People who work at small desks want a lamp with some character: it wakes, leans over the work, then turns away to light the wall. Jointed lamps need two hands and several adjustments for this. Motorised ones make noise and go limp or freeze without power.

We need a hand-worked desk lamp that poses like a small companion robot. One control, worked with one hand, takes it through three poses: put away with the light off, lighting the work, and lighting the wall behind. The head's height, tilt and direction change together. The lamp must pose with its supply unplugged and stay wherever the hand leaves it. Working the control must not drag the lamp about on the desk.

It is used indoors at 10 to 35 °C, about twenty pose changes a day for five years. Wearing parts must be replaceable with hand tools. The buyer supplies a 12 V adapter with a 5.5 x 2.1 mm plug; the cord leaves at desk level.

| Target | Value |
|---|---|
| Yearly volume | 10 lamps |
| Footprint when put away, without cord | at most 160 x 160 mm |
| Height when put away | at most 360 mm |
| Work pose | light at least 300 mm above the desk, beam 50 to 70° below level |
| Wall pose | light at least 350 mm up, beam 20 to 40° above level, head turned 180° |
| Mass | at most 2 kg |
| Push on the middle of the head's front end | 5 N downward: no tipping; at most 2 mm of movement in the work and wall poses |
| Supply | 12 V, 3 W |
| Cost | parts and labour under €1,500 a lamp; tooling under €1,000 in total |

# The design

**1. What the three poses demand**

I set the light about 160, 340 and 400 mm up, with the beam at -90°, -60° and +30°. The first move is mostly lift. The second is mostly tilt, with a half turn of the head. One input must therefore drive three outputs on different schedules, with dwells. A spring-balanced arm needs a separate adjustment for each joint. A single screw moves everything in proportion and can't dwell. Cams can do both.

**2. A drum that is also the base's wall**

The hand turns a ring 138 mm across through 270°. Grooves inside it move followers straight up and down.

A flat cam disc loses. The three strokes are 27.5, 37.1 and 20.8 mm, 85 mm side by side, while a 160 mm disc has a radius of only 80 mm. It would also need bell cranks to turn radial motion upright.

Friction must hold the pose, so the flanks stay dry and shallow. The steepest groove rises 0.187 mm per degree. At the 59 mm bore radius that is 10.3°, against a friction angle of 11.3° at a coefficient of 0.2. At a 50 mm bore radius the same rise would be 12.1°, and the head's weight could tilt it back.

**3. An arm, because the drum can't lift far**

At that slope, 270° gives 50 mm of rise, but the light needs 240 mm. A telescoping column is out. An arm 131 mm long with a 19.5 mm tail multiplies the stroke. Its axle stands 295 mm up and 46 mm behind the column, so the put-away head hangs over the base.

Two aluminium sleeves slide, one over the other, on a 15.9 mm column. Sleeve A works the tail through a slotted tongue and a roller. Sleeve B carries a rack that turns a module 1 pinion of 20 mm pitch radius, toothed on its front half only. Its 13.5 mm crank tilts the head through a rod and an 8 mm lever.

Cables would be simpler, but they stretch. In the work pose the 5 N push becomes 26 N at the tail, because the head's front end moves 5.2 times as far. A 1 mm steel cable 300 mm long would give about 0.17 mm, or 0.9 mm at the head, nearly half the allowance.

**4. Turning the head with dwells**

A groove of its own lifts a slider on a hardened rod with three ball bushes. Two pins in the slider run in helical grooves of the column's hub. The helix turns the column 180° between ring angles 172° and 268°; straight groove ends lock it outside that range. A torsion spring takes up the play. Gearing the column to the ring would need an intermittent gear and a separate lock.

**5. Followers and the load path**

- Spider B has three shoes. Spider A has two: with three, neighbouring grooves would come within 3.7 mm of each other where the arm hardly moves, and a groove is 8 mm high at its mouth.
- The worst pull on sleeve A comes when put away: 5 N x 6.7 = 34 N, plus about 6 N from the head's weight. Each shoe of A takes 20 N.
- The 3 mm steel shoe pin then bends over 12.4 mm: 248 N mm / 2.65 mm³ = 94 MPa. The spider's 7 mm arm sees about 15 MPa at its peg hole; stiffness sets its thickness.
- The rack takes 5 N x 3.75 = 19 N in the wall pose, plus up to 3 N of weight. A flanged roller behind it keeps it in mesh.
- The tilt rod pulls with about 34 N. It acts 36.3 mm from the outer head bearing, and the two bearings stand 10.9 mm apart, so the inner one carries about 113 N, or 120 N with the push itself, against a 215 N rating.

**6. Material and process at ten lamps a year**

- **Drum:** two printed PLA bands. Moulds would break the tooling limit. A plain aluminium ring of this section is 484 cm³, or 1.31 kg, two thirds of the allowed mass. Each locking flank is square and printed as a top face in 0.1 mm layers; the opposite flank leans 45° and needs no support. The drum is split so that each band prints with its locking flanks upward.
- **Core and cap:** printed PLA. The ring bearing's seats are turned after printing, and those of the guide rod and steady pin are reamed.
- **Small shaped parts:** nylon powder printing, with running seats bored or reamed.
- **Sleeves, column and arm:** stock 6061-T6 tube and bar. Plates are laser-cut, then milled or drilled.
- **Tilt rod and steady pin:** stainless steel 303.
- **Head:** a turned aluminium can and plates carry the LED's heat. PLA stays in the base.
- **Dome:** clear polycarbonate, vacuum-formed over one plug.

**7. Bought parts**

One stock 105 x 130 x 13 mm bearing carries the ring, with 0.5 mm running gaps above and below. Other bought parts include smaller ball bearings, dowels, ball bushes, screws, a 9 V LED module, its lens, a microswitch and connectors.

**8. Power and wires**

The board gives the LED 240 mA. With its own small current the lamp draws 12 V x 0.25 A = 3.0 W. Spider B opens the microswitch as the head docks, so the ring is also the light switch. The cord is clamped under the floor plate. Two 1 mm wires rise through the hollow journal and column. They have 197 mm between the journal's top and the column's side hole in which to twist. They then wind round a groove at the arm's axle and run through the arm.

**9. Assembly**

1. Join both bands round the core. A tooth in the seam sets their timing; nine screws close it.
2. Fit the slider, then guide rod and steady pin from below. Tape under the core holds both until the floor plate is on.
3. Hook in carriers B, lower the column with its hub, and screw on spider B with its sleeve. Then hook in carriers A and screw on spider A with its sleeve.
4. Fit cap, collars and bracket.
5. Slide arm and pinion onto the axle. Add the rack, timed in the work pose, then the strut, the tail's roller and the tongue's guide.
6. Fit the head, then the tilt rod, and thread the lead down.
7. With the lamp on its side, pull off the tape and close the base with detent, floor plate, the journal's nut, cord carrier and foot.
8. Dock the lamp, turn sleeve A to set the head's height, lock collar A and set the switch screw through the cap's window.

**10. Service**

Take off the cord carrier, unplug the lead and free its contacts from the plug. Prise out the column's lead bush, which may need replacing, loosen the bracket's set screws, and undo both collars and the cap's four screws. Draw out the lead and lift the bracket, arm and head off the column together. The cap then lifts off, and the liners and the shoes of A and B can be reached.

The pan shoe and the lower band lie deeper. Unscrew the spiders, lift out both sleeves and unhook the carriers. Take off the journal's nut and the floor plate, and lift out the column. Push guide rod and steady pin out downward. The slider then comes out with its shoe, and once the nine seam screws are undone the band draws off below.

**11. Check against the brief**

- **Volume:** met; no process needs a larger batch.
- **Footprint:** met, 145 x 142 mm against 160 x 160 mm; the arm's guide overhangs the foot at the back.
- **Height put away:** met, 319 mm of at most 360 mm.
- **Work pose:** met, 343 mm and 60° down, where 300 mm and 50 to 70° are asked.
- **Wall pose:** met, 403 mm, 30° up, turned 180°; the limits are 350 mm, 20 to 40° and 180°.
- **Mass:** met by estimate, 1,460 g of 2,000 g.
- **Tipping:** met. At worst, with the arm nearly level on the way to the work pose, the push acts 28 mm outside the foot: 140 N mm, against 14.3 N x 60 mm = 860 N mm.
- **2 mm under 5 N:** to be tested, and may be missed. With an aluminium tilt rod I estimate 1.8 mm from bending, plus up to 0.3 mm from contacts and play, so it could reach 2.1 mm. The 4 mm rod is pulled 7 to 8 mm beside its axis and bows, so it is steel: about a third of the bowing, for 8 g more. That saves the missing 0.1 mm if bowing makes up at least 0.16 mm of the 1.8 mm. Put away, a push may close most of the 2.5 mm gap under the dome.
- **Staying put:** to be tested. Below a coefficient of 0.18 the steepest flank slips, so the flanks must never be greased.
- **Base not dragged round:** to be tested. The ring needs an estimated 250 to 500 N mm; the foot holds about 14.3 N x 66 mm x 0.6 = 570 N mm.
- **Five years' use at 10 to 35 °C:** wear, creep of the PLA and wire twisting to be tested.
- **Replaceable wearing parts:** met. The five shoes of A and B are replaced with their carriers, the pan shoe with its slider, the sleeves' liners snap in, and the cap's bonded liner is replaced with the cap. A bonded guide rod or steady pin would trap the slider, and with it the pan shoe and the lower band that it hooks into. Both therefore stand unbonded in the core, shut in by the floor plate and its three screws; whether they stay tight in PLA has to be tested.
- **Supply:** not shown, as there is no margin: 3.0 W at 12 V through a 5.5 x 2.1 mm socket leaves nothing for the driver board's tolerance. Its highest draw must be worked out, and the LED's 240 mA lowered if that passes 3 W. The cord leaves through a notch in the foot, at desk level; posing needs no power.
- **Cost:** not costed, so neither €1,500 a lamp nor €1,000 for tooling is shown. Printing, stock tube and one stock ring bearing serve it; parts, labour and the dome's plug must be priced before release.

One weakness stays open: there is no overload clutch. Forcing the head by hand with 10 to 15 N across the dome could strip a pinion tooth. The crank needs a slipping joint to the pinion, which isn't in the model yet.

The movement under the 5 N push must be measured before release, because it is a target of the brief. If it exceeds 2 mm, the test must also show which part gives most, and that part must be made stiffer; a thicker tilt rod helps only if the rod still bows.

design.py (build123d, millimetres) builds the pieces and their assembly, and ends with product, the parts list, where each made piece names the folder of its shop programs. Its other words: bodies: what moves as one, the first standing still; joins: how the copies of a body hold; joints: a tree, each at 0 in the pose drawn; flexible: thin and springy; stops: copies that meet at the end of a range; loops: pins that close a linkage; couples: gears, screws, belts and cables; followers: pushed along until they touch; springs: their two ends; cables: drawn only; order: each copy with the way it comes from, and how far; show: about six seconds of the product at work; along: threaded on before the wire is fixed; pushed: stays until it is moved on; yearly: how many are made in a year; spec: the ratings, loads, sizes and flows of such a product; tools: tool points with their payload. Part 1 of 3:

FILE: design.py
"""Desk lamp. The wall of the base is a cam drum: turned by hand, it lifts the arm, tilts the head and pans the column."""

from functools import cache
from itertools import pairwise
from math import acos, asin, atan2, ceil, cos, degrees, hypot, pi, radians, sin, sqrt, tan

from build123d import *


CUT = Mode.SUBTRACT


def polar(radius, angle):
    return radius * cos(radians(angle)), radius * sin(radians(angle))


# The three poses. The lamp is drawn at TASK.
STOWED, TASK, AMBIENT = 0, 170, 270  # degrees of the ring, clockwise from above
HEIGHT = {STOWED: 160, TASK: 340, AMBIENT: 400}  # of the light, in mm
TILT = {STOWED: -90, TASK: -60, AMBIENT: 30}  # degrees of the beam above level
PAN_FROM, PAN_TO, PAN = 172, 268, 180

# Fits
GLUE_GAP = 0.1  # on the diameter of a machined seat that is bonded with epoxy
PRINT_GAP = 0.3  # the same for a seat that stays as printed
RETAINER_GAP = 0.03  # on the diameter of a bored or reamed seat: a slip fit, bonded where the joins say so
DOWEL_PRESS = 0.03  # an m6 dowel's hole is reamed this much under
SLIDE, TUBE_SLIDE = 0.1, 0.2  # on the diameter of a liner's bore, round a turned sleeve and round a drawn tube
LEAD_IN = 0.3
PLATE_T, THICK_PLATE_T, SPIDER_H, LUG_PLATE_T = 4.76, 6.35, 9.53, 12.7  # 3/16, 1/4, 3/8 and 1/2 inch plate
MITRE = 30  # a bonded tube or rod ends at this angle and seats on a slope, which clocks it

# Bearings: bore, outside, width; shielded, because seals would drag more than the cams
RING_BEARING, RING_CORNER = (105, 130, 13), 1  # 6821
HUB_BEARING = (8, 16, 5)  # 688
SWIVEL_A = (25, 37, 7)  # 6805
SWIVEL_B = (20, 32, 7)  # 6804
AXLE_BEARING = (5, 10, 4)  # MR105
HEAD_BEARING, HEAD_FLANGE = (6, 10, 3), (11.2, 0.6)  # MF106
ROLLER = (3, 7, 3)  # 683
BALL_BUSH, BALL_BUSH_GROOVES = (5, 10, 15), (9.6, 1.1, 10.2)  # LM5UU; grooves: diameter, width, span
INNER_SHARE, RACE_GAP = 0.33, 0.05  # the inner ring's share of a bearing's section, and the gap to the outer

# Screws and pins
SCREW_D, SCREW_CLEAR, SCREW_BORE, SCREW_SINK = 2.5, 2.7, 4.8, 5.6  # M2.5: thread, hole, counterbore, countersink
SCREW_L = 8
M3, M3_CLEAR = 3, 3.4
LOCK_D, LOCK_L, LOCK_HOLE, LOCK_PILOT = 2, 4, 2.1, 1.7  # the M2 set screws
FINE_PITCH = 0.75  # of the threads on the journal and on sleeve A
INSERT_D, INSERT_L = 4, 4
TAPPING_D, TAPPING_L, TAPPING_PILOT, TAPPING_CLEAR, TAPPING_DEPTH = 2.9, 13, 2.3, 3.1, 6.5
PIN_D, TURNED_PIN_D, PIN_NOSE_D = 3, 2.96, 4.7
PIN_SEAT = PIN_D + RETAINER_GAP
PEG_D, PEG_HOLE, PEG_H = 2.8, 3, 2

# Foot, floor and cap
RIM_D, FOOT_T, FOOT_W = 142, 5, 10
FLOOR_T = 2.66  # the nearest stock to 2.5
DECK = FOOT_T + FLOOR_T
BASE_D, BASE_H, CAP_T = 138, 131.5, 2.5
CAP_SCREW_R, CAP_SCREW_AT, CAP_BORE_D, CAP_SEAT = 48.5, (60, 137, -137, -60), 6, BASE_H - 3.2
CAP_WINDOW, CAP_WINDOW_X = 7.5, -32
CAP_LINER_D, CAP_LINER_L, CAP_LIP = 27.7, 4.2, 0.8
CAP_LINER_Z = BASE_H - CAP_LIP - CAP_LINER_L
DOCK_D, DOCK_T, DOCK_REACH = 62, 2, 66.5
CAP_DRAW = 0.2  # the cap seats on the ring bearing and stands this far off the core, so that its screws clamp the inner ring
FLOOR_SCREW_R = 42

# Cam drum
RUNNING_GAP = 0.5
BAND_Z, BAND_TOP = DECK + RUNNING_GAP, BASE_H - CAP_T - RUNNING_GAP
BEARING_Z = BAND_TOP - RING_BEARING[2]
BORE_R, GROOVE_R, GROOVE_FLOOR, PAN_GROOVE_FLOOR = 59, 65, 2.15, 2.05
INNER_LAND_R, OUTER_LAND_R = 55, 62  # the shoulders of the ring bearing reach this far
LAP_R, LAP_FROM, LAP_TO = 66.5, 69, 76  # the lapped seam
SEAM_Z, SEAM_SCREW_L, SEAM_SUNK = 72.5, 8, 1.2
SEAM_AT = [first + 120 * k for k in range(3) for first in (15, 60, 95)]
SEAM_KEY_AT, SEAM_KEY = 115, (63, 6, 3)  # one tooth times band A to band B: inner radius, width, height
LEAD = 9.8  # steepest groove, at its mean radius
RISE = radians((BORE_R + GROOVE_R) / 2) * tan(radians(LEAD))  # mm for each degree of the ring
OVERRUN = 5  # degrees of groove beyond each stop
STOP_R, STOP_LUG_W, STOP_PIN_L = 55.8, 6, 8
DETENT_R, DETENT_BALL, DETENT_HOLE, DETENT_SPRING = 64, 4, 2, (0.4, 3.8, 10, 13)  # spring: wire, outside, fitted, free
DETENT_Z = DECK + sqrt(DETENT_BALL**2 - DETENT_HOLE**2) / 2
DETENT_SEAT = DETENT_Z + sqrt((DETENT_BALL / 2) ** 2 - (DETENT_SPRING[1] / 2 - DETENT_SPRING[0]) ** 2)

# Core, shoes and spiders
CORE_R, CORE_WALL, CORE_FLOOR, CORE_TOP = (RING_BEARING[0] - RETAINER_GAP) / 2, 3.5, 3, 126
CORE_IN = CORE_R - CORE_WALL
CORE_DECK = DECK + CORE_FLOOR
SHOE_D, SHOE_TIP_D, SHOE_FROM, SHOE_NOSE, SHOE_TIP = 6, 2, 53.3, 60.6, 64.6
SHOE_CROWN = 12  # radius of the sole, which spans the steps between printed layers
CROWN_LIFT = SHOE_CROWN * (hypot(1, RISE / radians(BORE_R)) - 1)  # it rides this much higher on the steepest ramp than on a flat
SHOE_PIN_L, SHOE_PIN_FROM, ROLLER_FROM, SHOE_HEEL, SLOT_PLAY = 20, 39, 49.4, 52.8, 0.5
SHOES_A, SHOES_B, SHOE_PAN = (170, 350), (20, 140, 260), 218
CARRIER_FROM, CARRIER_TO, CARRIER_W, CARRIER_RISE = 29, 48.4, 8, 7.6
PEG_R, CARRIER_SCREW_R, LEDGE_R = 31.6, 36.5, 40
SPIDER_T, SPIDER_WALL, SPIDER_LIP, SPIDER_FILLET, SPIDER_LEDGE = 7, 7.5, 1.5, 3.5, 1.3
SPIDER_REACH = 39.5  # to the centre of an arm's round end, which backs the carrier beyond its screw

# Shoulder axle, arm and tilt linkage
AXLE_X, AXLE_Z, ARM_L = -46, 295, 131
LIGHT_L, ON_FOOT = 37, 3.5  # the light lies this far along the beam from the head's pivot, and the foot raises it
ARM = {pose: degrees(asin((HEIGHT[pose] + ON_FOOT - polar(LIGHT_L, TILT[pose])[1] - AXLE_Z) / ARM_L)) for pose in HEIGHT}  # above level
PIVOT_X, PIVOT_Z = AXLE_X + polar(ARM_L, ARM[TASK])[0], AXLE_Z + polar(ARM_L, ARM[TASK])[1]
TAIL_L = 19.5
CRANK_L, CRANK_AT, LEVER_L, LEVER_AT = 13.5, 102, 8, 82
MODULE, TEETH, PRESSURE_ANGLE, BACKLASH = 1, 40, 20, 0.2
PITCH_R = MODULE * TEETH / 2


def lever_pin(pose):
    """The rod's upper pin, from the axle."""
    (x, z), (dx, dz) = polar(ARM_L, ARM[pose]), polar(LEVER_L, LEVER_AT + TILT[pose] - TILT[TASK])
    return x + dx, z + dz


CRANK_PIN = polar(CRANK_L, CRANK_AT)
ROD_RUN = [b - a for a, b in zip(CRANK_PIN, lever_pin(TASK))]
ROD_L, ROD_AT = hypot(*ROD_RUN), degrees(atan2(ROD_RUN[1], ROD_RUN[0]))


def crank_turn(pose):
    """Degrees that the crank stands from TASK."""
    x, z = lever_pin(pose)
    return degrees(atan2(z, x) + acos((x * x + z * z + CRANK_L**2 - ROD_L**2) / (2 * hypot(x, z) * CRANK_L))) - CRANK_AT


# What the three grooves must give, measured from TASK
TAIL_Z = polar(-TAIL_L, ARM[TASK])[1]
STROKE_A = {pose: polar(-TAIL_L, angle)[1] - TAIL_Z for pose, angle in ARM.items()}
STROKE_B = {pose: PITCH_R * radians(crank_turn(pose)) for pose in ARM}
SLIDER_FROM, SLIDER_TO = 160, 272  # the slider starts early and ends late, in the straight parts of the hub's grooves
STROKE_PAN = {STOWED: (SLIDER_FROM - TASK) * RISE - CROWN_LIFT, AMBIENT: (AMBIENT - TASK) * RISE}
FLANK_A, FLANK_B, FLANK_PAN = 110, 29, 11  # heights of the locking flanks when stowed
SHOE_A_Z = FLANK_A - SHOE_D / 2 - STROKE_A[STOWED]
SHOE_B_Z = FLANK_B + SHOE_D / 2 + CROWN_LIFT - STROKE_B[STOWED]
SLIDER_Z = FLANK_PAN + SHOE_D / 2 - STROKE_PAN[STOWED]
SPIDER_A_Z, SPIDER_B_Z = SHOE_A_Z + CARRIER_RISE, SHOE_B_Z + CARRIER_RISE
SWIVEL_A_UP = 1  # the bearing lies this deep in spider A
SWIVEL_A_Z, SWIVEL_B_Z = SPIDER_A_Z + SWIVEL_A_UP, SPIDER_B_Z + SPIDER_LIP

# Pan hub, slider and journal
HUB_D, HUB_Z, HUB_TOP, HUB_GROOVE_R, HUB_PLAY = 26, CORE_DECK + 1, 38, 10, 0.2
HUB_BORE, HUB_RELIEF, HUB_GRIP = 12, (14.8, 0.6), 11  # the relief clears the bearing's shield; the column's socket is bored this deep
PIN_ROLL = 1  # a drive pin rises this much while it rounds the corner at the top of the helix
SLIDER_D, SLIDER_H, SLIDER_PLAY, DRIVE_PIN_L = 34, 12, 1, 8
DRIVE_PINS = (90, -100)  # degrees from the shoe: not opposite, so that the hub goes in one way only
GUIDE_ROD_D, GUIDE_ROD_L, GUIDE_ROD_R, GUIDE_ROD_AT = BALL_BUSH[0], 100, 41, 199
GUIDE_LID, GUIDE_PUSH_D = 2, 2  # the lid over the rod's upper end, and the hole in it through which the rod is pushed out
STEADY_D, STEADY_L, STEADY_R, STEADY_Z, STEADY_SEAT, STEADY_HEAD = 5, 35, 27, DECK + 1, 7.5, (8, 1)
FORK_AT, FORK_W, FORK_H, FORK_TO = 120, 11, 6, 31  # degrees from the shoe
HOUSING_D, HOUSING_LIP = 13.5, 1
JOURNAL_TIP, JOURNAL_THREAD_L, JOURNAL_FLAT, JOURNAL_HOLE, JOURNAL_MOUTH = 2.6, 3.5, 3.4, 8.2, 6  # the flat lies this far from the axis
JOURNAL_HEAD, ARBOR_D, NOTCH_W = (10.4, 1), 7, 1.2
JOURNAL_NUT = (10, 2)  # across flats, thickness
PAN_WIRE, PAN_COIL_R, PAN_TURNS, PAN_PITCH, PAN_PRELOAD = 0.6, 4.4, 24, 0.8, 270  # a torsion spring: 9 N mm at no pan, 16 at full pan
PAN_LEG, PAN_HOOK_R, PAN_HOOK_L = 6, 1.3, 0.9
PAN_SPRING_Z = HUB_Z + HUB_BEARING[2] + JOURNAL_HEAD[1] + PAN_WIRE
JOURNAL_TOP = PAN_SPRING_Z + PAN_TURNS * PAN_PITCH + PAN_WIRE
CIRCLIP_25 = (23.9, 1.2, 3, 4.4, 4, 4.2, 2)  # DIN 471: groove, thickness, back, lug, lug width, gap, hole
CLIP_PLAY = 0.1  # a groove is this much wider than its clip

# Switch and cord. Their x runs outward at SWITCH_AT, under the cap's window.
SWITCH_AT, SWITCH_R, TRIP_Y, FINGER_W = 172, 30.3, 6.9, 6
TRIP_L, TRIP_OUT = 6, 2  # the trip screw's length, and how far it stands below spider B
SWITCH_CASE = (19.8, 10.2, 6.4)
SWITCH_HOLES, SWITCH_BELOW, SWITCH_PLUNGER_X = 9.5, 2.9, -2.5
SWITCH_HINGE, SWITCH_LEVER, SWITCH_LIFT, SWITCH_SWING = (-8.6, 7.6), (16, 0.3, 3.6), 12.5, 10.5
SWITCH_TAGS, SWITCH_TAG_L = (-8, 0.8, 8), 6.4
SWITCH_SET = 8.6  # the docked lever's tip above the holes: 8.45 to 8.95 with the groove's play; it trips at 9.14 and bottoms at 8.31
SWITCH_Z = SPIDER_B_Z + STROKE_B[STOWED] - TRIP_OUT - SWITCH_SET
POST_T, POST_W, POST_FACE, POST_PILOT_L = 7.4, 16, SWITCH_R + SWITCH_CASE[2] / 2, 12
POST_SCREWS = [(POST_FACE + POST_T / 2, hand * 4.5) for hand in (-1, 1)]
CORD_D, CORD_Y, WIRE_D, SWITCH_BUSH_X = 3, -12, 1, 28
CORD_GRIP_X, CORD_GRIP_SPAN, CORD_CARRIER_T, CORD_POCKET = 50, 11, 4.6, 3.8
CARRIER_SCREWS = [(CORD_GRIP_X, CORD_Y - CORD_GRIP_SPAN / 2), (CORD_GRIP_X, CORD_Y + CORD_GRIP_SPAN / 2), (10, -11)]
CORD_SCREW_CLEAR = 2.9
CORD_SCREW_SEAT, CORD_BITE = -3.4, 0.7  # from the floor plate's underside; how far the ribs press into the jacket
LEAD_SOCKET_X, LEAD_SOCKET, LEAD_PLUG, LEAD_PLUG_OUT = 13.5, (7, 5, 3.5), (5.5, 4, 2.4), 1.5  # the connector between base and lamp lead
LEAD_BUSH = (4.5, 2.9, 3, 6, 0.8)  # outside, bore, length, flange diameter and thickness
LEAD_HOLE_D = 4.7
BUSH_PASS_D, BUSH_FLANGE_D = 5.5, 7  # the column bush's barbs pass the socket's hole freely

# Column, sleeves and collars
COLUMN_D, COLUMN_WALL = 15.875, 1.2  # 5/8 inch tube
COLUMN_Z, COLUMN_KEY = 23, 20  # its foot is mitred and seats on a slope in the hub
SLANT_Z, SLANT = 235.5, 46  # the top slopes to clear the stowed arm
SLEEVE_B_D, SLEEVE_B_BORE, SLEEVE_B_TOP = 20.637, 17.3, 199.5  # 13/16 inch tube
SLEEVE_A_D, SLEEVE_A_BORE, SLEEVE_A_TOP = SWIVEL_A[0] - RETAINER_GAP, 21.2, 144.5
SLEEVE_A_FLANGE, SHIM_T = (27.6, 1.2), 1
LINER_L, LINER_A_D, LINER_B_D = 7, 22.8, 18
BARB, BARB_GROOVE_W = 0.3, 2  # a liner snaps into a groove at the bottom of its seat
COLLAR_A_D, COLLAR_A_H, RISER_H, RISER_R, RISER_Y = 29, 10, 26.5, 12.65, -11
COLLAR_A_Z = SLEEVE_A_TOP - COLLAR_A_H
COLLAR_THREAD_D, COLLAR_THREAD_L, SLEEVE_THREAD_L, LINER_A_SUNK = 25, 5, 6, 2  # the upper liner's groove lies below the thread
COLLAR_LOCK_L, COLLAR_LOCK_Z = 2, 2.5  # at the back
COLLAR_B_D, COLLAR_B_H, CLAMP_TIP, CLAMP_X, CLAMP_W, CLAMP_SLIT = 24, 5, -19.5, -16.5, SCREW_L, 1.6
COLLAR_B_Z = SLEEVE_B_TOP - COLLAR_B_H
OUTRIGGER_W, OUTRIGGER_H, OUTRIGGER_STEP, RACK_SEAT = 5, 10.5, 17, 5
COLLAR_FILLET = 1.8  # the cutter's corners

# Tongue A and its guide; x and z from the axle, but the heights of the tongue's foot, knees and screws from the desk
TONGUE_Y = -22
TONGUE_FOOT_W, TONGUE_FOOT_Z, TONGUE_KNEES = 11, 148.5, (154, 161.5)
TONGUE_SCREWS = (152, 158)
YOKE_BACK, YOKE_FRONT, YOKE_H, YOKE_SLOT_L = -25.5, -7, 14, 15
YOKE_X = (YOKE_BACK + YOKE_FRONT) / 2
GUIDE_Y, GUIDE_T, GUIDE_LIP = -27, 2.5, 2
GUIDE_FRONT, GUIDE_TOP, GUIDE_BOTTOM, GUIDE_EAVE, GUIDE_CROTCH, GUIDE_TIP = 8.5, 19, -20.5, 7, 3.5, -22
GUIDE_SCREWS = ((-1.5, 4.5), (5.5, 3.5))
YOKE_PIN_Y, YOKE_PLAY = -18.5, 0.06

# Bracket
SOCKET_D, SOCKET_Z, SOCKET_TOP = 24, 218.5, 253
SOCKET_FILLET = 3  # the cutter's corners
BRIDGE_W, BRIDGE_TOP = 10.5, 239
EAR_BACK, EAR_Z, EAR_T = -26, 240, 5.2  # carries the near leg
LEG_Y, LEG_HEAD_R, LEG_HEEL, LEG_NOTCH, LEG_TOE = -12, 9.5, (-10.5, 226.5), -6, 1.5
LEG_IN = LEG_Y + PLATE_T
LEG_SCREWS = ((-17.3, 243.5), (-18.6, 249.7))
LEG_DOWELS, LEG_DOWEL, LEG_DOWEL_HOLE = ((-12.8, 243), (-22.7, 250.3)), (2.5, 6), 4.2
LEG_DOWEL_PRESS = 0.01
STRUT_END, STRUT_W, STRUT_ARM_W = (-7, 232), 16, 10
STRUT_SCREWS, STRUT_CLEAR, STRUT_BORE = (228.5, 235.5), 3, (5, 2.7)  # they float, so that the axle places the strut
SET_SCREW_Z, SET_SCREW_L, LEAD_HOLE_Z = 224, 5, 235  # the set screw's tip enters the column and clocks the socket
SOCKET_LOCK_AT, SOCKET_LOCK_Z = 242, 224.5  # this screw takes up the socket's play on the column
AXLE_L, WASHER_T, SPACER_D, SPACER_BORE = 40, 0.7, 6.65, 5.1

# Rack, pinion and crank; x and z from the axle
RACK_Y, RACK_BACK, RACK_TEETH_FROM, RACK_TOP = 18, 24, -8.5 * pi, 7.5 * pi
RACK_Z = COLLAR_B_Z + OUTRIGGER_H - RACK_SEAT - AXLE_Z
RACK_FRONT = PITCH_R - MODULE
RACK_X = (RACK_FRONT + RACK_BACK) / 2
BACKER = (4, 8, 3, 9.2, 0.6)  # MF84: bore, outside, width, flange diameter and thickness
BACKER_X = RACK_BACK + BACKER[1] / 2 + 0.03
CRANK_HUB_Y, CRANK_Y, PINION_Y, PINION_END = 11.5, 15.5, RACK_Y - 0.3, 23
STRUT_Y = PINION_END + WASHER_T + 0.05
CRANK_D, CRANK_HUB_D, PINION_BACK_R, SECTOR = 48.5, 13.5, 22.5, 8  # SECTOR: teeth on each side of the mesh
CRANK_LIP = (8.6, 1)  # the inner bearing stops on it: bore, thickness

# Arm and rod
ROOT_W, ROOT_H, ROOT_L, ROOT_R = 13, 12.5, 23.5, 7.5
REEL_R, REEL_W = 4.4, 2.8  # the lead winds round the axle in this groove
ARM_D, ARM_WALL, ARM_FROM, ARM_TO = 9.525, 0.9, 11, 117  # 3/8 inch tube; its ends lie inside root and knuckle
ROOT_GRIP, KNUCKLE_GRIP = 9.5, 17  # its sockets are bored this deep
KNUCKLE_D, KNUCKLE_L, BARREL_D, BARREL_W = 12, 52, 13, 12.5
ROD_D, ROD_END = 4, 5
EYE_D, EYE_Y, EYE_W, EYE_SOCKET = 9, 8, 5, (6.5, 14)
LINK_PIN_HEAD, LINK_PIN_RECESS = (5, 1), 5.4

# Head; z along the beam from its pivot
HEAD_D, HEAD_BACK, HEAD_MOUTH, HEAD_BORE = 50, 11, 42, 46
MOUTH_TAPER, MOUTH_LAND = 2, 0.2  # the can runs out toward the dome and ends in a chamfer and this land
DISC_D, DISC_T = 47.4, 3  # rear plate and LED plate
DOME_D, DOME_T, DOME_CENTRE, DOME_RIM, DOME_DRAFT, DOME_SEAT = 48, 1, 40.5, 38, 3, 48.5
TIE_R, TIE_L, WIRE_HOLE_R = 19, 25, 19.7
LED_PLATE_Z = HEAD_BACK + TIE_L - DISC_T
LUG_Y, LUG_T, LUG_R, LUG_BASE, FOOT_SCREWS = -13.5, THICK_PLATE_T, 6.5, 19, 11
LUG_IN, LUG_FOOT_H, LUG_LEDGE = LUG_Y + LUG_T, 3, 1
LUG_BOSS_D, LUG_OUT = 12.4, LUG_IN - LUG_PLATE_T  # under the cap, it spreads the two bearings
LEVER_Y, LEVER_R, LEVER_BASE, LEVER_SCREWS_X = CRANK_Y, 4.5, 20, -1.2
LEVER_PIN = polar(-LEVER_L, LEVER_AT + TILT[STOWED] - TILT[TASK])
PIVOT_CAP_D, PIVOT_CAP_L = 15, 12
PIVOT_D, PIVOT_BORE, PIVOT_HEAD, PIVOT_FROM, PIVOT_TO = 5.98, 3.4, (7, 0.8), LUG_OUT - HEAD_FLANGE[1], 6
PIVOT_SLOT_W, PIVOT_SLOT_Y, PIVOT_LOCK_Y = 2.4, -1.6, 2.5
PIVOT_SPRING, PIVOT_SPRING_Y = (0.5, 7.2, 3.1, 7), LUG_IN + HEAD_FLANGE[1]  # wire, outside, fitted, free
BOARD_D, BOARD_T, BOARD_SCREWS, BOARD_LIFT = 33, 1.6, 25, 3.5
BOARD_Z = HEAD_BACK + DISC_T + BOARD_LIFT
PLUG_PITCH = 1.25  # JST GH: two ways for the supply and three for the LED, so that the leads can't be swapped
BALLAST_D, BALLAST_T = 28, 3.5
LED_D, LED_T, LED_SCREWS, LED_EMITTER, OPTIC = 28, 1.6, 22, (8, 0.6), (16, 5.8)
LED_Z = LED_PLATE_Z + DISC_T


# Features that many pieces share


def half_section(*points):
    """A profile in (radius, z), to revolve."""
    with BuildSketch(Plane.XZ) as profile:
        Polygon(*points, align=None)
    return profile.sketch


def side(y):
    """The upright sketch plane at y; a negative extrusion runs toward +y."""
    return Plane.XZ.offset(-y)


def block(xs, ys, zs, mode=Mode.ADD):
    with Locations(tuple((a + b) / 2 for a, b in (xs, ys, zs))):
        Box(*(abs(b - a) for a, b in (xs, ys, zs)), mode=mode)


def round_x(d, x0, x1, y=0, z=0, mode=Mode.ADD):
    with Locations(Location(((x0 + x1) / 2, y, z), (0, 90, 0))):
        Cylinder(d / 2, abs(x1 - x0), mode=mode)


def round_y(d, y0, y1, x=0, z=0, mode=Mode.ADD):
    with Locations(Location((x, (y0 + y1) / 2, z), (90, 0, 0))):
        Cylinder(d / 2, abs(y1 - y0), mode=mode)


def round_z(d, z0, z1, x=0, y=0, mode=Mode.ADD):
    with Locations((x, y, (z0 + z1) / 2)):
        Cylinder(d / 2, abs(z1 - z0), mode=mode)


def countersink(at, into, hole_d, mouth_d):
    """A 90 degree cone at a hole's mouth."""
    with Locations(Plane(at, z_dir=into)):
        Cone(mouth_d / 2, hole_d / 2, (mouth_d - hole_d) / 2, align=(Align.CENTER, Align.CENTER, Align.MIN), mode=CUT)


def lead_in(at, into, d):
    countersink(at, into, d - LEAD_IN, d + 2 * LEAD_IN)


def clip_groove(d, z, width):
    with BuildSketch(Plane.XY.offset(z)) as ring:
        Circle(d)
        Circle(d / 2, mode=CUT)
    extrude(ring.sketch, width, mode=CUT)


def around(*angles):
    return Locations(*[Rot(0, 0, angle) for angle in angles])


def tangent(centre, radius, point, hand):
    """Where a line from the point touches the circle; hand picks the side."""
    dx, dz = point[0] - centre[0], point[1] - centre[1]
    x, z = polar(radius, degrees(atan2(dz, dx) + hand * acos(radius / hypot(dx, dz))))
    return centre[0] + x, centre[1] + z


def link(a, radius_a, b, radius_b):
    """Two round ends joined by their tangents."""
    way = degrees(atan2(b[1] - a[1], b[0] - a[0]))
    spread = degrees(acos((radius_a - radius_b) / hypot(b[0] - a[0], b[1] - a[1])))
    with BuildSketch() as outline:
        ends = ((a, radius_a, 1), (a, radius_a, -1), (b, radius_b, -1), (b, radius_b, 1))
        Polygon(*[Vector(centre) + Vector(polar(radius, way + hand * spread)) for centre, radius, hand in ends], align=None)
        for centre, radius in ((a, radius_a), (b, radius_b)):
            with Locations(centre):
                Circle(radius)
    return outline.sketch


def near(shapes, *points):
    """The one of these shapes that lies nearest to each point."""
    return [shapes.sort_by_distance(Vector(point))[0] for point in points]


def track(azimuth, path, profile):
    """A groove round the z axis: the profile, in (radius, z), is led along a path of (degrees, height). One solid for each run."""
    runs = []
    for (a0, z0), (a1, z1) in pairwise(path):
        steps = max(2, ceil((a1 - a0) / 8))
        with BuildPart() as run:
            for k in range(steps + 1):
                x, y = polar(1, azimuth + a0 + (a1 - a0) * k / steps)
                with BuildSketch(Plane((0, 0, z0 + (z1 - z0) * k / steps), x_dir=(x, y, 0), z_dir=(y, -x, 0))):
                    Polygon(*profile, align=None)
            loft()
        runs.append(run.part)
    return runs


def cam_groove(shoe_at, flank_z, law, way, floor=GROOVE_FLOOR):
    """law: (ring angle, stroke). The locking flank is square; the other leans 45 degrees, upward (way 1) or downward, and prints unsupported."""
    law = [(STOWED - OVERRUN, law[0][1]), *law, (AMBIENT + OVERRUN, law[-1][1])]
    mouth = BORE_R - 1
    profile = [(mouth, 0), (GROOVE_R, 0), (GROOVE_R, way * floor), (mouth, way * (floor + GROOVE_R - mouth))]
    return track(shoe_at - TASK, [(angle, flank_z + stroke - law[0][1]) for angle, stroke in law], profile)


def mitred(outside, bore, length):
    """A tube or rod along z, longest on its +x side."""
    x, z = polar(1, 90 - MITRE)
    with BuildPart() as piece:
        round_z(outside, -outside, length + outside)
        if bore:
            round_z(bore, -outside, length + outside, mode=CUT)
        split(bisect_by=Plane((0, 0, 0), z_dir=(x, 0, z)))
        split(bisect_by=Plane((0, 0, length), z_dir=(x, 0, -z)))
    return piece.part


def mitred_socket(d, seat, mouth, y=0):
    """Along x, from the mouth to a slope that crosses the axis at seat."""
    out = 1 if mouth > seat else -1
    with BuildPart(mode=Mode.PRIVATE) as room:
        round_x(d, seat - out * d, mouth, y)
        split(bisect_by=Plane((seat, y, 0), z_dir=(out * cos(radians(MITRE)), sin(radians(MITRE)), 0)))
    add(room.part, mode=CUT)


def bush(outside, bore, length, edge=LEAD_IN, mouth=0):
    """edge and mouth: the chamfers outside and in the bore."""
    with BuildPart() as piece:
        round_z(outside, 0, length)
        if edge:
            chamfer(piece.edges().filter_by(GeomType.CIRCLE), edge)
        if bore:
            round_z(bore, 0, length, mode=CUT)
        if mouth:
            chamfer(piece.edges().filter_by(GeomType.CIRCLE).sort_by(SortBy.RADIUS)[:2], mouth)
    return piece.part


def flanged_bush(outside, bore, length, flange_d, flange_t):
    r, flange = outside / 2, flange_d / 2
    with BuildPart() as piece:
        revolve(half_section((bore / 2, -flange_t), (flange, -flange_t), (flange, 0), (r, 0), (r, length - LEAD_IN), (r - LEAD_IN, length), (bore / 2, length)), Axis.Z)
    return piece.part


# The fixed base. Its large pieces have their origin on the column's axis, at desk level.


def make_foot_ring():
    with BuildPart() as foot:
        round_z(RIM_D, 0, FOOT_T)
        round_z(RIM_D - 2 * FOOT_W, 0, FOOT_T, mode=CUT)
        with around(SWITCH_AT):
            block((0, RIM_D), (CORD_Y - CORD_D, CORD_Y + CORD_D), (0, FOOT_T), CUT)  # the cord's way out
    return foot.part


def on_floor(*places):
    """From the switch's x and y to the lamp's."""
    return [tuple(Vector(at).rotate(Axis.Z, SWITCH_AT))[:2] for at in places]


STOP_SHY = degrees(asin((STOP_LUG_W + PIN_D) / 2 / STOP_R))
STOP_PINS = [polar(STOP_R, TASK - STOWED + STOP_SHY), polar(STOP_R, TASK - AMBIENT - STOP_SHY)]
DETENT_HOLES = [polar(DETENT_R, TASK - pose) for pose in ARM]
FLOOR_SCREWS = [polar(FLOOR_SCREW_R, angle) for angle in SHOES_B]
CORD_SCREWS, POST_HOLES = on_floor(*CARRIER_SCREWS), on_floor(*POST_SCREWS)
SWITCH_BUSH, TRIP_AT = on_floor((SWITCH_BUSH_X, 0), (SWITCH_R, TRIP_Y))
STEADY_AT = polar(STEADY_R, SHOE_PAN + FORK_AT)


def make_floor_plate():
    with BuildPart() as plate:
        round_z(RIM_D, 0, FLOOR_T)
        for d, holes in ((JOURNAL_HOLE, [(0, 0)]), (LEAD_HOLE_D, [SWITCH_BUSH]), (M3_CLEAR, FLOOR_SCREWS), (PIN_D - DOWEL_PRESS, STOP_PINS),
                         (DETENT_HOLE, DETENT_HOLES), (SCREW_D, CORD_SCREWS), (TAPPING_CLEAR, POST_HOLES)):
            for x, y in holes:
                round_z(d, 0, FLOOR_T, x, y, CUT)
    return plate.part


def make_cord_carrier():
    """Clamps the cord to the floor plate, and covers the connector, the wires and the journal's nut; z = 0 lies against the plate."""
    rim, half, pocket, lane = 9, CORD_GRIP_SPAN / 2 + 4, (-CORD_POCKET, 0), (-CORD_D / 2, CORD_D / 2)
    inner, outer, front = CORD_GRIP_X - 6, CORD_GRIP_X + 6, SWITCH_BUSH_X + 5
    with BuildPart() as carrier:
        with BuildSketch() as outline:
            Polygon((-rim, CORD_Y - 4), (inner, CORD_Y - 4), (inner, CORD_Y - half), (outer, CORD_Y - half), (outer, CORD_Y + half), (inner, CORD_Y + half),
                    (inner, CORD_Y + 4), (front, CORD_Y + 4), (front, rim), (-rim, rim), align=None)
            fillet(outline.vertices(), 2)
        extrude(amount=-CORD_CARRIER_T)
        round_z(JOURNAL_NUT[0] + 3, *pocket, mode=CUT)
        block((0, SWITCH_BUSH_X), lane, pocket, CUT)
        block((LEAD_SOCKET_X - LEAD_PLUG_OUT - 0.2, LEAD_SOCKET_X + LEAD_SOCKET[0] + 0.2), (-LEAD_SOCKET[1] / 2 - 0.2, LEAD_SOCKET[1] / 2 + 0.2), pocket, CUT)
        block((SWITCH_BUSH_X - 5.5, SWITCH_BUSH_X + 3), (CORD_Y + lane[0], 3), pocket, CUT)
        block((SWITCH_BUSH_X, outer), [CORD_Y + y for y in lane], (-CORD_D, 0), CUT)
        for x in (CORD_GRIP_X - 3, CORD_GRIP_X + 3):
            round_y(2 * CORD_BITE, CORD_Y - CORD_D, CORD_Y + CORD_D, x, -CORD_D)  # ribs that bite the jacket
        for x, y in CARRIER_SCREWS:
            round_z(CORD_SCREW_CLEAR, CORD_SCREW_SEAT, 0, x, y, CUT)
            round_z(SCREW_SINK, -CORD_CARRIER_T, CORD_SCREW_SEAT, x, y, CUT)
            countersink((x, y, CORD_SCREW_SEAT), (0, 0, 1), CORD_SCREW_CLEAR, SCREW_SINK)
    return carrier.part


CORE_BOSS, SLOT_W = 9, ROLLER[1] + SLOT_PLAY


def corbel(inner, top, depth):
    """Stands in from the core's wall, on a slope that prints unsupported."""
    with BuildPart(mode=Mode.PRIVATE) as bracket:
        with BuildSketch(side(-CORE_BOSS / 2)):
            Polygon((inner, top), (inner, top - depth), (CORE_IN + 1, top - depth - 1 - CORE_IN + inner), (CORE_IN + 1, top), align=None)
        extrude(amount=-CORE_BOSS)
    return bracket.part


def slot_ends(z, stroke):
    spare = SLOT_W / 2 + 0.5
    return z + min(stroke.values()) - spare, z + max(stroke.values()) + spare


def make_core():
    """The fixed tube inside the drum: it carries the ring bearing, and its slots keep the shoes from turning.
    With the ring turned to their lowest, the carriers stand on its pillars and ledges until their spider is screwed on."""
    land, eye_top = JOURNAL_HEAD[0] / 2 + 0.1, DECK + GUIDE_ROD_L + PRINT_GAP
    slots_a, slots_b = slot_ends(SHOE_A_Z, STROKE_A), slot_ends(SHOE_B_Z, STROKE_B)
    boss, eye, ledge = corbel(CAP_SCREW_R - CORE_BOSS / 2, CORE_TOP, 8), corbel(GUIDE_ROD_R - CORE_BOSS / 2, eye_top + GUIDE_LID, 4 + GUIDE_LID), corbel(LEDGE_R, slots_a[0], 2)
    with BuildPart() as core:
        revolve(half_section((0, DECK), (CORE_R, DECK), (CORE_R, BEARING_Z - 4.5), (INNER_LAND_R, BEARING_Z - 2), (INNER_LAND_R, BEARING_Z), (CORE_R, BEARING_Z),
                             (CORE_R, CORE_TOP - 0.5), (CORE_R - 0.5, CORE_TOP), (CORE_IN, CORE_TOP), (CORE_IN, CORE_DECK), (land, CORE_DECK), (land, HUB_Z), (0, HUB_Z)), Axis.Z)
        with BuildSketch(Plane.XY.offset(DECK)):
            Circle(JOURNAL_HOLE / 2)
            with Locations((0, -JOURNAL_FLAT - 0.1)):
                Rectangle(JOURNAL_HOLE, JOURNAL_HOLE, align=(Align.CENTER, Align.MAX), mode=CUT)
        extrude(amount=HUB_Z - DECK, mode=CUT)
        with around(*CAP_SCREW_AT):
            add(boss)
            round_z(INSERT_D, CORE_TOP - INSERT_L - 2.5, CORE_TOP, CAP_SCREW_R, mode=CUT)
        with around(*SHOES_A):
            add(ledge)
        with around(*SHOES_B):
            round_z(CORE_BOSS, DECK, slots_b[0], FLOOR_SCREW_R)
            block((FLOOR_SCREW_R, CORE_IN + 1), (-CORE_BOSS / 2, CORE_BOSS / 2), (DECK, slots_b[0]))
            round_z(INSERT_D, DECK, DECK + INSERT_L + 2.5, FLOOR_SCREW_R, mode=CUT)
        with around(GUIDE_ROD_AT):
            add(eye)
            round_z(GUIDE_ROD_D + RETAINER_GAP, DECK, eye_top, GUIDE_ROD_R, mode=CUT)
            round_z(GUIDE_PUSH_D, eye_top, eye_top + GUIDE_LID, GUIDE_ROD_R, mode=CUT)
        round_z(CORE_BOSS + 1, DECK, STEADY_Z + STEADY_SEAT, *STEADY_AT)
        round_z(STEADY_D + RETAINER_GAP, STEADY_Z, STEADY_Z + STEADY_SEAT, *STEADY_AT, CUT)
        round_z(STEADY_HEAD[0] + PRINT_GAP, DECK, STEADY_Z, *STEADY_AT, CUT)
        for x, y in CORD_SCREWS:
            round_z(SCREW_BORE, DECK, DECK + 0.8, x, y, CUT)  # clears the screws' tips
        with around(SWITCH_AT):
            reach = SWITCH_CASE[0] / 2 + 1
            block((SWITCH_BUSH_X - 4, POST_FACE + POST_T + 0.6), (-reach, reach), (DECK, CORE_DECK), CUT)  # the switch comes out with the floor plate
        for shoes, ends in ((SHOES_A, slots_a), (SHOES_B, slots_b), ([SHOE_PAN], slot_ends(SLIDER_Z, STROKE_PAN))):
            with around(*shoes):
                block((CORE_IN - 0.5, INNER_LAND_R + 1), (-SLOT_W / 2, SLOT_W / 2), ends, CUT)
    return core.part


def make_steady_pin():
    """Its head lies between core and floor plate. The plate shuts in the guide rod too, so that both come out downward and free the slider."""
    return flanged_bush(STEADY_D, 0, STEADY_L, *STEADY_HEAD)


def make_top_cap():
    under, foot = BASE_H - CAP_T, CORE_TOP + CAP_DRAW
    liner, spigot, lip = CAP_LINER_D / 2, CORE_R - 0.1, SLEEVE_A_D / 2 + 0.4
    with BuildPart() as cap:
        revolve(half_section((lip, BASE_H), (BASE_D / 2, BASE_H), (BASE_D / 2, under), (INNER_LAND_R, under), (INNER_LAND_R, BAND_TOP), (spigot, BAND_TOP),
                             (spigot, foot + 0.5), (spigot - 0.5, foot), (CAP_SCREW_R - 4.5, foot), (CAP_SCREW_R - 4.5, under), (liner + 3, under),
                             (liner + 3, CAP_LINER_Z), (liner, CAP_LINER_Z), (liner, BASE_H - CAP_LIP), (lip, BASE_H - CAP_LIP)), Axis.Z)
        with around(*range(30, 360, 60)):
            block((liner + 2, CAP_SCREW_R - 4), (-1.2, 1.2), (CORE_TOP + 0.5, under))  # ribs
        with around(*CAP_SCREW_AT):
            round_z(M3_CLEAR, CORE_TOP, BASE_H, CAP_SCREW_R, mode=CUT)
            round_z(CAP_BORE_D, CAP_SEAT, BASE_H, CAP_SCREW_R, mode=CUT)
        with Locations((CAP_WINDOW_X, 0, BASE_H)):
            Box(CAP_WINDOW, CAP_WINDOW, 2 * CAP_T, mode=CUT)  # over the trip screw
    return cap.part


def make_cap_liner():
    return bush(CAP_LINER_D - PRINT_GAP, SLEEVE_A_D + SLIDE, CAP_LINER_L)


def make_dock_insert():
    with BuildPart() as pad:
        with BuildSketch():
            with Locations((AXLE_X + polar(ARM_L, ARM[STOWED])[0], 0)):
                Circle(DOCK_D / 2)
            Circle(DOCK_REACH, mode=Mode.INTERSECT)
            Circle(COLLAR_A_D / 2 + 0.6, mode=CUT)
        extrude(amount=DOCK_T)
    return pad.part


JOURNAL_FLAT_TO = HUB_Z + 0.3
NOTCH_X, NOTCH_Z = PAN_HOOK_R + (NOTCH_W - PAN_WIRE) / 2, JOURNAL_TOP - PAN_WIRE


def make_journal():
    """Its nut clamps the hub's bearing to core and floor plate. The flat keys it in the core, and the arbor carries the pan spring."""
    seat, head, arbor, bore, under = HUB_BEARING[0] / 2, JOURNAL_HEAD[0] / 2, ARBOR_D / 2, LEAD_HOLE_D / 2, HUB_Z + HUB_BEARING[2]
    with BuildPart() as journal:
        revolve(half_section((bore, JOURNAL_TIP), (seat - 0.5, JOURNAL_TIP), (seat, JOURNAL_TIP + 0.5), (seat, under), (head, under), (head, under + JOURNAL_HEAD[1]),
                             (arbor, under + JOURNAL_HEAD[1]), (arbor, JOURNAL_TOP - LEAD_IN), (arbor - LEAD_IN, JOURNAL_TOP), (bore, JOURNAL_TOP)), Axis.Z)
        countersink((0, 0, JOURNAL_TIP), (0, 0, 1), LEAD_HOLE_D, JOURNAL_MOUTH)
        block((-head, head), (-head, -JOURNAL_FLAT), (JOURNAL_TIP, JOURNAL_FLAT_TO), CUT)
        with BuildSketch(side(0)), Locations((NOTCH_X, JOURNAL_TOP)):
            SlotCenterToCenter(2 * (JOURNAL_TOP - NOTCH_Z), NOTCH_W, rotation=90)
        extrude(amount=arbor, mode=CUT)
    return journal.part


def make_pan_spring():
    """Its leg lies in the hub's slot and its hook in the journal's notch.
    It holds the hub against the drive pins, and through them the pan shoe on its locking flank."""
    r, top, wall = PAN_COIL_R, PAN_TURNS * PAN_PITCH, PAN_WIRE + 0.04
    with BuildPart() as spring:
        round_z(2 * r + wall, -wall / 2, top + wall / 2)
        round_z(2 * r - wall, -wall / 2, top + wall / 2, mode=CUT)
        round_x(PAN_WIRE, -PAN_LEG, 0, -r)
        with BuildLine(Plane.XY.offset(top)):
            bend = CenterArc((0, PAN_HOOK_R - r), PAN_HOOK_R, -90, 90)
            PolarLine(bend @ 1, PAN_HOOK_L, 90)
        with BuildSketch(Plane((0, -r, top), z_dir=(1, 0, 0))):
            Circle(PAN_WIRE / 2)
        sweep()
    return spring.part


def make_lead_bush():
    """Keeps the wires off a metal edge."""
    return flanged_bush(*LEAD_BUSH)


def make_column_bush():
    """A lead bush that reaches through socket and column; its two halves snap behind the column's wall."""
    outside, bore, _, _, flange_t = LEAD_BUSH
    r, barb, catch = outside / 2, LEAD_HOLE_D / 2 + BARB, (SOCKET_D - COLUMN_D) / 2 + COLUMN_WALL + 0.6
    with BuildPart() as piece:
        revolve(half_section((bore / 2, -flange_t), (BUSH_FLANGE_D / 2, -flange_t), (BUSH_FLANGE_D / 2, 0), (r, 0), (r, catch), (barb, catch), (barb, catch + 0.2),
                             (r - 0.1, catch + 1.1), (bore / 2, catch + 1.1)), Axis.Z)
        block((-0.5, 0.5), (-barb, barb), (0.5, catch + 1.1), CUT)
    return piece.part


def make_switch_post():
    """Stands on the floor plate."""
    back = POST_FACE + POST_T
    with BuildPart() as post:
        block((POST_FACE, back), (-POST_W / 2, POST_W / 2), (0, SWITCH_Z - DECK + 3))
        for x, y in POST_SCREWS:
            round_z(TAPPING_PILOT, 0, POST_PILOT_L, x, y, CUT)
        for hand in (-1, 1):
            round_x(1.7, POST_FACE, back, hand * SWITCH_HOLES / 2, SWITCH_Z - DECK, CUT)
    return post.part


# The ring


def make_band_a():
    """Upper band, printed upside down. Its grooves hold spider A down against the arm's weight."""
    outside, seat = BASE_D / 2, (RING_BEARING[1] + RETAINER_GAP) / 2
    with BuildPart() as band:
        revolve(half_section((BORE_R, LAP_TO + 3), (BORE_R + 3, LAP_TO), (LAP_R, LAP_TO), (LAP_R, LAP_FROM), (outside, LAP_FROM), (outside, BAND_TOP), (seat + 0.5, BAND_TOP),
                             (seat, BAND_TOP - 0.5), (seat, BEARING_Z), (OUTER_LAND_R, BEARING_Z), (BORE_R, BEARING_Z - OUTER_LAND_R + BORE_R)), Axis.Z)
        with around(SEAM_KEY_AT):
            half = (SEAM_KEY[1] + PRINT_GAP) / 2
            block((BORE_R - 1, LAP_R), (-half, half), (LAP_TO, LAP_TO + SEAM_KEY[2] + 0.5), CUT)
        for shoe in SHOES_A:
            for run in cam_groove(shoe, FLANK_A, list(STROKE_A.items()), -1):
                add(run, mode=CUT)
        with around(*SEAM_AT):
            round_x(M3 + 0.1, LAP_R - 0.1, outside + 1, 0, SEAM_Z, CUT)
    return band.part


def make_band_b():
    """Lower band, printed upright. Three grooves hold spider B up against the head's weight; the lowest works the pan slider."""
    outside, lap = BASE_D / 2, LAP_R - 0.1
    top = STROKE_B[AMBIENT] + CROWN_LIFT
    tilt = [(STOWED, STROKE_B[STOWED]), (TASK, 0), (TASK + top / RISE, top)]
    pan = [(angle, angle * RISE) for angle in (SLIDER_FROM, SLIDER_TO)]
    with BuildPart() as band:
        revolve(half_section((BORE_R, BAND_Z), (outside, BAND_Z), (outside, LAP_FROM), (lap, LAP_FROM), (lap, LAP_TO - 0.5), (lap - 0.5, LAP_TO), (BORE_R, LAP_TO)), Axis.Z)
        for shoe in SHOES_B:
            for run in cam_groove(shoe, FLANK_B, tilt, 1):
                add(run, mode=CUT)
        for run in cam_groove(SHOE_PAN, FLANK_PAN, pan, 1, PAN_GROOVE_FLOOR):
            add(run, mode=CUT)
        with around(SEAM_KEY_AT):
            block((SEAM_KEY[0], lap - 0.7), (-SEAM_KEY[1] / 2, SEAM_KEY[1] / 2), (LAP_TO, LAP_TO + SEAM_KEY[2]))
        block((CORE_R + 0.8, BORE_R + 1), (-STOP_LUG_W / 2, STOP_LUG_W / 2), (BAND_Z, FOOT_T + STOP_PIN_L))
        round_z(DETENT_BALL + 0.2, BAND_Z, DETENT_SEAT + DETENT_SPRING[2], DETENT_R, mode=CUT)
        with around(*SEAM_AT):
            round_x(2.5, BORE_R - 1, outside, 0, SEAM_Z, CUT)
    return band.part


def make_detent_spring():
    wire, outside, fitted, _ = DETENT_SPRING
    return bush(outside, outside - 2 * wire, fitted, 0)


# Followers. Shoe and carrier have their origin on the column's axis, level with the shoe's pin.


def make_shoe():
    """The crowned sole, below, runs on the locking flank; the round back tapers to follow the other."""
    with BuildPart() as shoe:
        for x, d in ((SHOE_NOSE, SHOE_D), (SHOE_TIP, SHOE_TIP_D)):
            with BuildSketch(Plane.YZ.offset(x)), Locations((0, (d - SHOE_D) / 2)):
                Circle(d / 2)
                Rectangle(d, d / 2 + 1, align=(Align.CENTER, Align.MAX))
        loft()
        extrude(shoe.faces().sort_by(Axis.X)[0], SHOE_NOSE - SHOE_FROM, dir=(-1, 0, 0))
        round_x(2 * SHOE_CROWN, SHOE_HEEL, GROOVE_R, 0, SHOE_CROWN - SHOE_D / 2, Mode.INTERSECT)
        round_x(PIN_NOSE_D, SHOE_HEEL, SHOE_FROM)
        round_x(PIN_SEAT, SHOE_HEEL, SHOE_PIN_FROM + SHOE_PIN_L, mode=CUT)
    return shoe.part

def make_shoe_carrier():
    with BuildPart() as carrier:
        with BuildSketch(side(-CARRIER_W / 2)):
            Polygon((CARRIER_FROM, CARRIER_RISE), (CARRIER_FROM, 2), (CARRIER_SCREW_R - 2, -3.5), (CARRIER_TO, -3.5), (CARRIER_TO, 3.5),
                    (CARRIER_TO - CARRIER_RISE + 3.5, CARRIER_RISE), align=None)
        extrude(amount=-CARRIER_W)
        round_x(PIN_NOSE_D, CARRIER_TO - 1, ROLLER_FROM)
        round_x(PIN_SEAT, SHOE_PIN_FROM, ROLLER_FROM, mode=CUT)
        round_z(PEG_D, CARRIER_RISE, CARRIER_RISE + PEG_H, PEG_R)
        chamfer(carrier.edges().sort_by(Axis.Z)[-1], 0.6)
        round_z(TAPPING_PILOT, CARRIER_RISE - TAPPING_DEPTH, CARRIER_RISE, CARRIER_SCREW_R, mode=CUT)
    return carrier.part


def spider_plan(bearing, arms, fingers=()):
    """A ring with flat arms; fingers are short arms, to a point."""
    hub = bearing[1] / 2 + SPIDER_WALL
    with BuildSketch() as star:
        Circle(hub)
        for angle, reach, width in [*[(a, SPIDER_REACH, CARRIER_W) for a in arms], *[(degrees(atan2(y, x)), hypot(x, y), FINGER_W) for x, y in fingers]]:
            with around(angle), Locations((reach / 2, 0)):
                SlotCenterToCenter(reach, width)
        fillet([v for v in star.vertices() if abs(hypot(v.X, v.Y) - hub) < 0.01 and abs(v.Y) > 0.01], SPIDER_FILLET)
        Circle(bearing[1] / 2 - SPIDER_LEDGE, mode=CUT)
    return star.sketch


def spider(bearing, height, arms, fingers=()):
    with BuildPart() as piece:
        extrude(spider_plan(bearing, arms, fingers), SPIDER_T)
        add(bush(bearing[1] + 2 * SPIDER_WALL, bearing[1] - 2 * SPIDER_LEDGE, height, 0))
        with around(*arms):
            round_z(TAPPING_CLEAR, 0, SPIDER_T, CARRIER_SCREW_R, mode=CUT)
            round_z(PEG_HOLE, 0, SPIDER_T, PEG_R, mode=CUT)
    return piece.part


def make_spider_a():
    with BuildPart() as piece:
        add(spider(SWIVEL_A, SPIDER_H, SHOES_A))
        round_z(SWIVEL_A[1] + RETAINER_GAP, 0, SWIVEL_A_UP + SWIVEL_A[2], mode=CUT)
        lead_in((0, 0, 0), (0, 0, 1), SWIVEL_A[1] + RETAINER_GAP)
    return piece.part


SPIDER_B_H = SPIDER_LIP + SWIVEL_B[2]


def make_spider_b():
    """The trip screw in its finger presses the switch when the head is docked. It is set on the finished lamp, through the cap's window, and thread-locked."""
    with BuildPart() as piece:
        add(spider(SWIVEL_B, SPIDER_B_H, SHOES_B, [TRIP_AT]))
        round_z(SWIVEL_B[1] + RETAINER_GAP, SPIDER_LIP, SPIDER_B_H, mode=CUT)
        lead_in((0, 0, SPIDER_B_H), (0, 0, -1), SWIVEL_B[1] + RETAINER_GAP)
        round_z(M3, 0, SPIDER_T, *TRIP_AT, CUT)
    return piece.part


DRIVE_PIN_FROM = HUB_GROOVE_R + 0.4
HOUSING_AT = polar(GUIDE_ROD_R, GUIDE_ROD_AT - SHOE_PAN)
BALL_BUSHES_Z = [HOUSING_LIP - SHOE_D / 2 + k * BALL_BUSH[2] for k in range(3)]
HOUSING_TOP = BALL_BUSHES_Z[-1] + BALL_BUSH[2]


def make_slider():
    """Rides up the guide rod on ball bushes, which take the moment between its shoe and the hub.
    Its fork runs on the steady pin, so that it can't swing against the hub; +x points to the shoe."""
    rod, low = HOUSING_AT, -SHOE_D / 2
    with BuildPart() as slider:
        with BuildSketch(Plane.XY.offset(low)):
            Circle(SLIDER_D / 2)
            with around(*DRIVE_PINS):
                Rectangle(DRIVE_PIN_FROM + DRIVE_PIN_L, CARRIER_W, align=(Align.MIN, Align.CENTER))
            Rectangle(CARRIER_TO, CARRIER_W, align=(Align.MIN, Align.CENTER))
            Polygon((0, 0), (rod[0] - 1, rod[1] - 3), (rod[0] + 4, rod[1]), (CARRIER_TO - 2, 0), align=None)
        extrude(amount=SLIDER_H)
        with BuildSketch(Plane.XY.offset(low + SLIDER_H)), around(FORK_AT):
            Rectangle(FORK_TO, FORK_W, align=(Align.MIN, Align.CENTER))
            with Locations((FORK_TO, 0)):
                SlotCenterToCenter(2 * (FORK_TO - STEADY_R + 1), STEADY_D + PRINT_GAP, mode=CUT)
        extrude(amount=-FORK_H)
        block((CARRIER_TO, SHOE_HEEL), (low, -low), (low, -low))
        round_z(HOUSING_D, low, HOUSING_TOP, *rod)
        round_z(GUIDE_ROD_D + 2, low, HOUSING_TOP, *rod, CUT)
        round_z(BALL_BUSH[1] + RETAINER_GAP, BALL_BUSHES_Z[0], HOUSING_TOP, *rod, CUT)
        lead_in((*rod, HOUSING_TOP), (0, 0, -1), BALL_BUSH[1] + RETAINER_GAP)
        round_z(HUB_D + SLIDER_PLAY, low, low + SLIDER_H, mode=CUT)
        lead_in((0, 0, low + SLIDER_H), (0, 0, -1), HUB_D + SLIDER_PLAY)
        with around(*DRIVE_PINS):
            round_x(PIN_SEAT, 0, SLIDER_D, mode=CUT)
        round_x(PIN_SEAT, SHOE_PIN_FROM, SHOE_HEEL, mode=CUT)
    return slider.part


# The column, which pans


def hub_groove():
    """For a pin on +x: straight, half a turn of helix, and straight again. The flank that the spring loads is true, and the play lies on the other."""
    start, end = SLIDER_Z + (PAN_FROM - TASK) * RISE, SLIDER_Z + (PAN_TO - TASK) * RISE - PIN_ROLL
    true, free, floor, outer = PIN_D / 2, PIN_D / 2 + HUB_PLAY, HUB_GROOVE_R - 0.2, HUB_D / 2 + 1
    lead, spare = (end - start) / radians(PAN), 16
    inside, outside = (hypot(1, lead / r) for r in (HUB_GROOVE_R, outer))
    with BuildPart() as groove:
        add(track(0, [(angle, start + lead * radians(angle)) for angle in (-spare, PAN + spare)],
                  [(HUB_GROOVE_R, -free * inside), (outer, -free * outside), (outer, true * outside), (HUB_GROOVE_R, true * inside)]))
        block((0, HUB_D), (-HUB_D, -true), (0, HUB_TOP), CUT)
        block((-HUB_D, 0), (-HUB_D, -free), (0, HUB_TOP), CUT)
        block((floor, outer), (-true, free), (HUB_Z, start + 0.8))
        block((-outer, -floor), (-free, true), (end - 0.8, HUB_TOP))
    return groove.part


def make_hub():
    """Two greased grooves take the slider's pins. Their straight ends lock the pan at both ends of its travel."""
    groove, shoulder, leg = hub_groove(), HUB_Z + HUB_BEARING[2], -PAN_COIL_R - PAN_WIRE / 2
    with BuildPart() as hub:
        round_z(HUB_D, HUB_Z, HUB_TOP)
        round_z(HUB_BEARING[1] + RETAINER_GAP, HUB_Z, shoulder, mode=CUT)
        lead_in((0, 0, HUB_Z), (0, 0, 1), HUB_BEARING[1] + RETAINER_GAP)
        round_z(HUB_RELIEF[0], shoulder, shoulder + HUB_RELIEF[1], mode=CUT)
        round_z(HUB_BORE, HUB_Z, HUB_TOP, mode=CUT)
        block((-PAN_LEG - 0.3, 0), (leg, leg + 2 * PAN_WIRE), (shoulder, PAN_SPRING_Z + 1), CUT)  # for the pan spring's leg
        round_z(COLUMN_D + GLUE_GAP, HUB_TOP - HUB_GRIP, HUB_TOP, mode=CUT)
        with BuildPart(mode=CUT):
            round_z(COLUMN_D + PRINT_GAP, HUB_Z, HUB_TOP - HUB_GRIP)
            split(bisect_by=Plane((0, 0, COLUMN_Z), z_dir=(sin(radians(COLUMN_KEY)), 0, cos(radians(COLUMN_KEY)))))
        lead_in((0, 0, HUB_TOP), (0, 0, -1), COLUMN_D + GLUE_GAP)
        with around(*[SHOE_PAN + pin for pin in DRIVE_PINS]):
            add(groove, mode=CUT)
    return hub.part


SLANT_PLANE = Plane((0, 0, SLANT_Z), z_dir=(sin(radians(SLANT)), 0, cos(radians(SLANT))))


def slant_z(x):
    return SLANT_Z - x * tan(radians(SLANT))


COLUMN_HOLES = ((LEAD_HOLE_D, LEAD_HOLE_Z), (M3 + 0.1, SET_SCREW_Z))


def make_column():
    with BuildPart() as column:
        round_z(COLUMN_D, 0, SOCKET_TOP)
        round_z(COLUMN_D - 2 * COLUMN_WALL, 0, SOCKET_TOP, mode=CUT)
        split(bisect_by=SLANT_PLANE, keep=Keep.BOTTOM)
        split(bisect_by=Plane((0, 0, COLUMN_Z), z_dir=(sin(radians(COLUMN_KEY)), 0, cos(radians(COLUMN_KEY)))))
        for d, z in COLUMN_HOLES:
            round_x(d, -COLUMN_D, -COLUMN_D / 4, 0, z, CUT)
    return column.part


SLEEVE_A_L, SLEEVE_B_L = SLEEVE_A_TOP - SWIVEL_A_Z, SLEEVE_B_TOP - SWIVEL_B_Z
SLEEVE_A_GROOVE = SWIVEL_A[2] + SHIM_T


def liner_seats(d, foot, top, sunk=0):
    for end, into, depth in ((foot, 1, LINER_L), (top, -1, LINER_L + sunk)):
        round_z(d, end, end + into * depth, mode=CUT)
        round_z(d + 2 * BARB + SLIDE, end + into * (depth - BARB_GROOVE_W), end + into * depth, mode=CUT)
        lead_in((0, 0, end), (0, 0, into), d)


def make_sleeve_a():
    """Its top screws into collar A. Turning it in its swivel sets the head's height, by 1.3 mm for each quarter turn."""
    r, flange, foot = SLEEVE_A_D / 2, SLEEVE_A_FLANGE[0] / 2, -SLEEVE_A_FLANGE[1]
    with BuildPart() as sleeve:
        revolve(half_section((0, foot), (flange, foot), (flange, 0), (r, 0), (r, SLEEVE_A_L - 0.45), (r - 0.45, SLEEVE_A_L), (0, SLEEVE_A_L)), Axis.Z)
        clip_groove(CIRCLIP_25[0], SLEEVE_A_GROOVE, CIRCLIP_25[1] + CLIP_PLAY)
        round_z(SLEEVE_A_BORE, foot, SLEEVE_A_L, mode=CUT)
        liner_seats(LINER_A_D, foot, SLEEVE_A_L, LINER_A_SUNK)
    return sleeve.part


def make_sleeve_shim():
    """Keeps the circlip's lugs off the swivel's outer ring."""
    return bush(SLEEVE_A_FLANGE[0], SLEEVE_A_D + SLIDE, SHIM_T, 0)
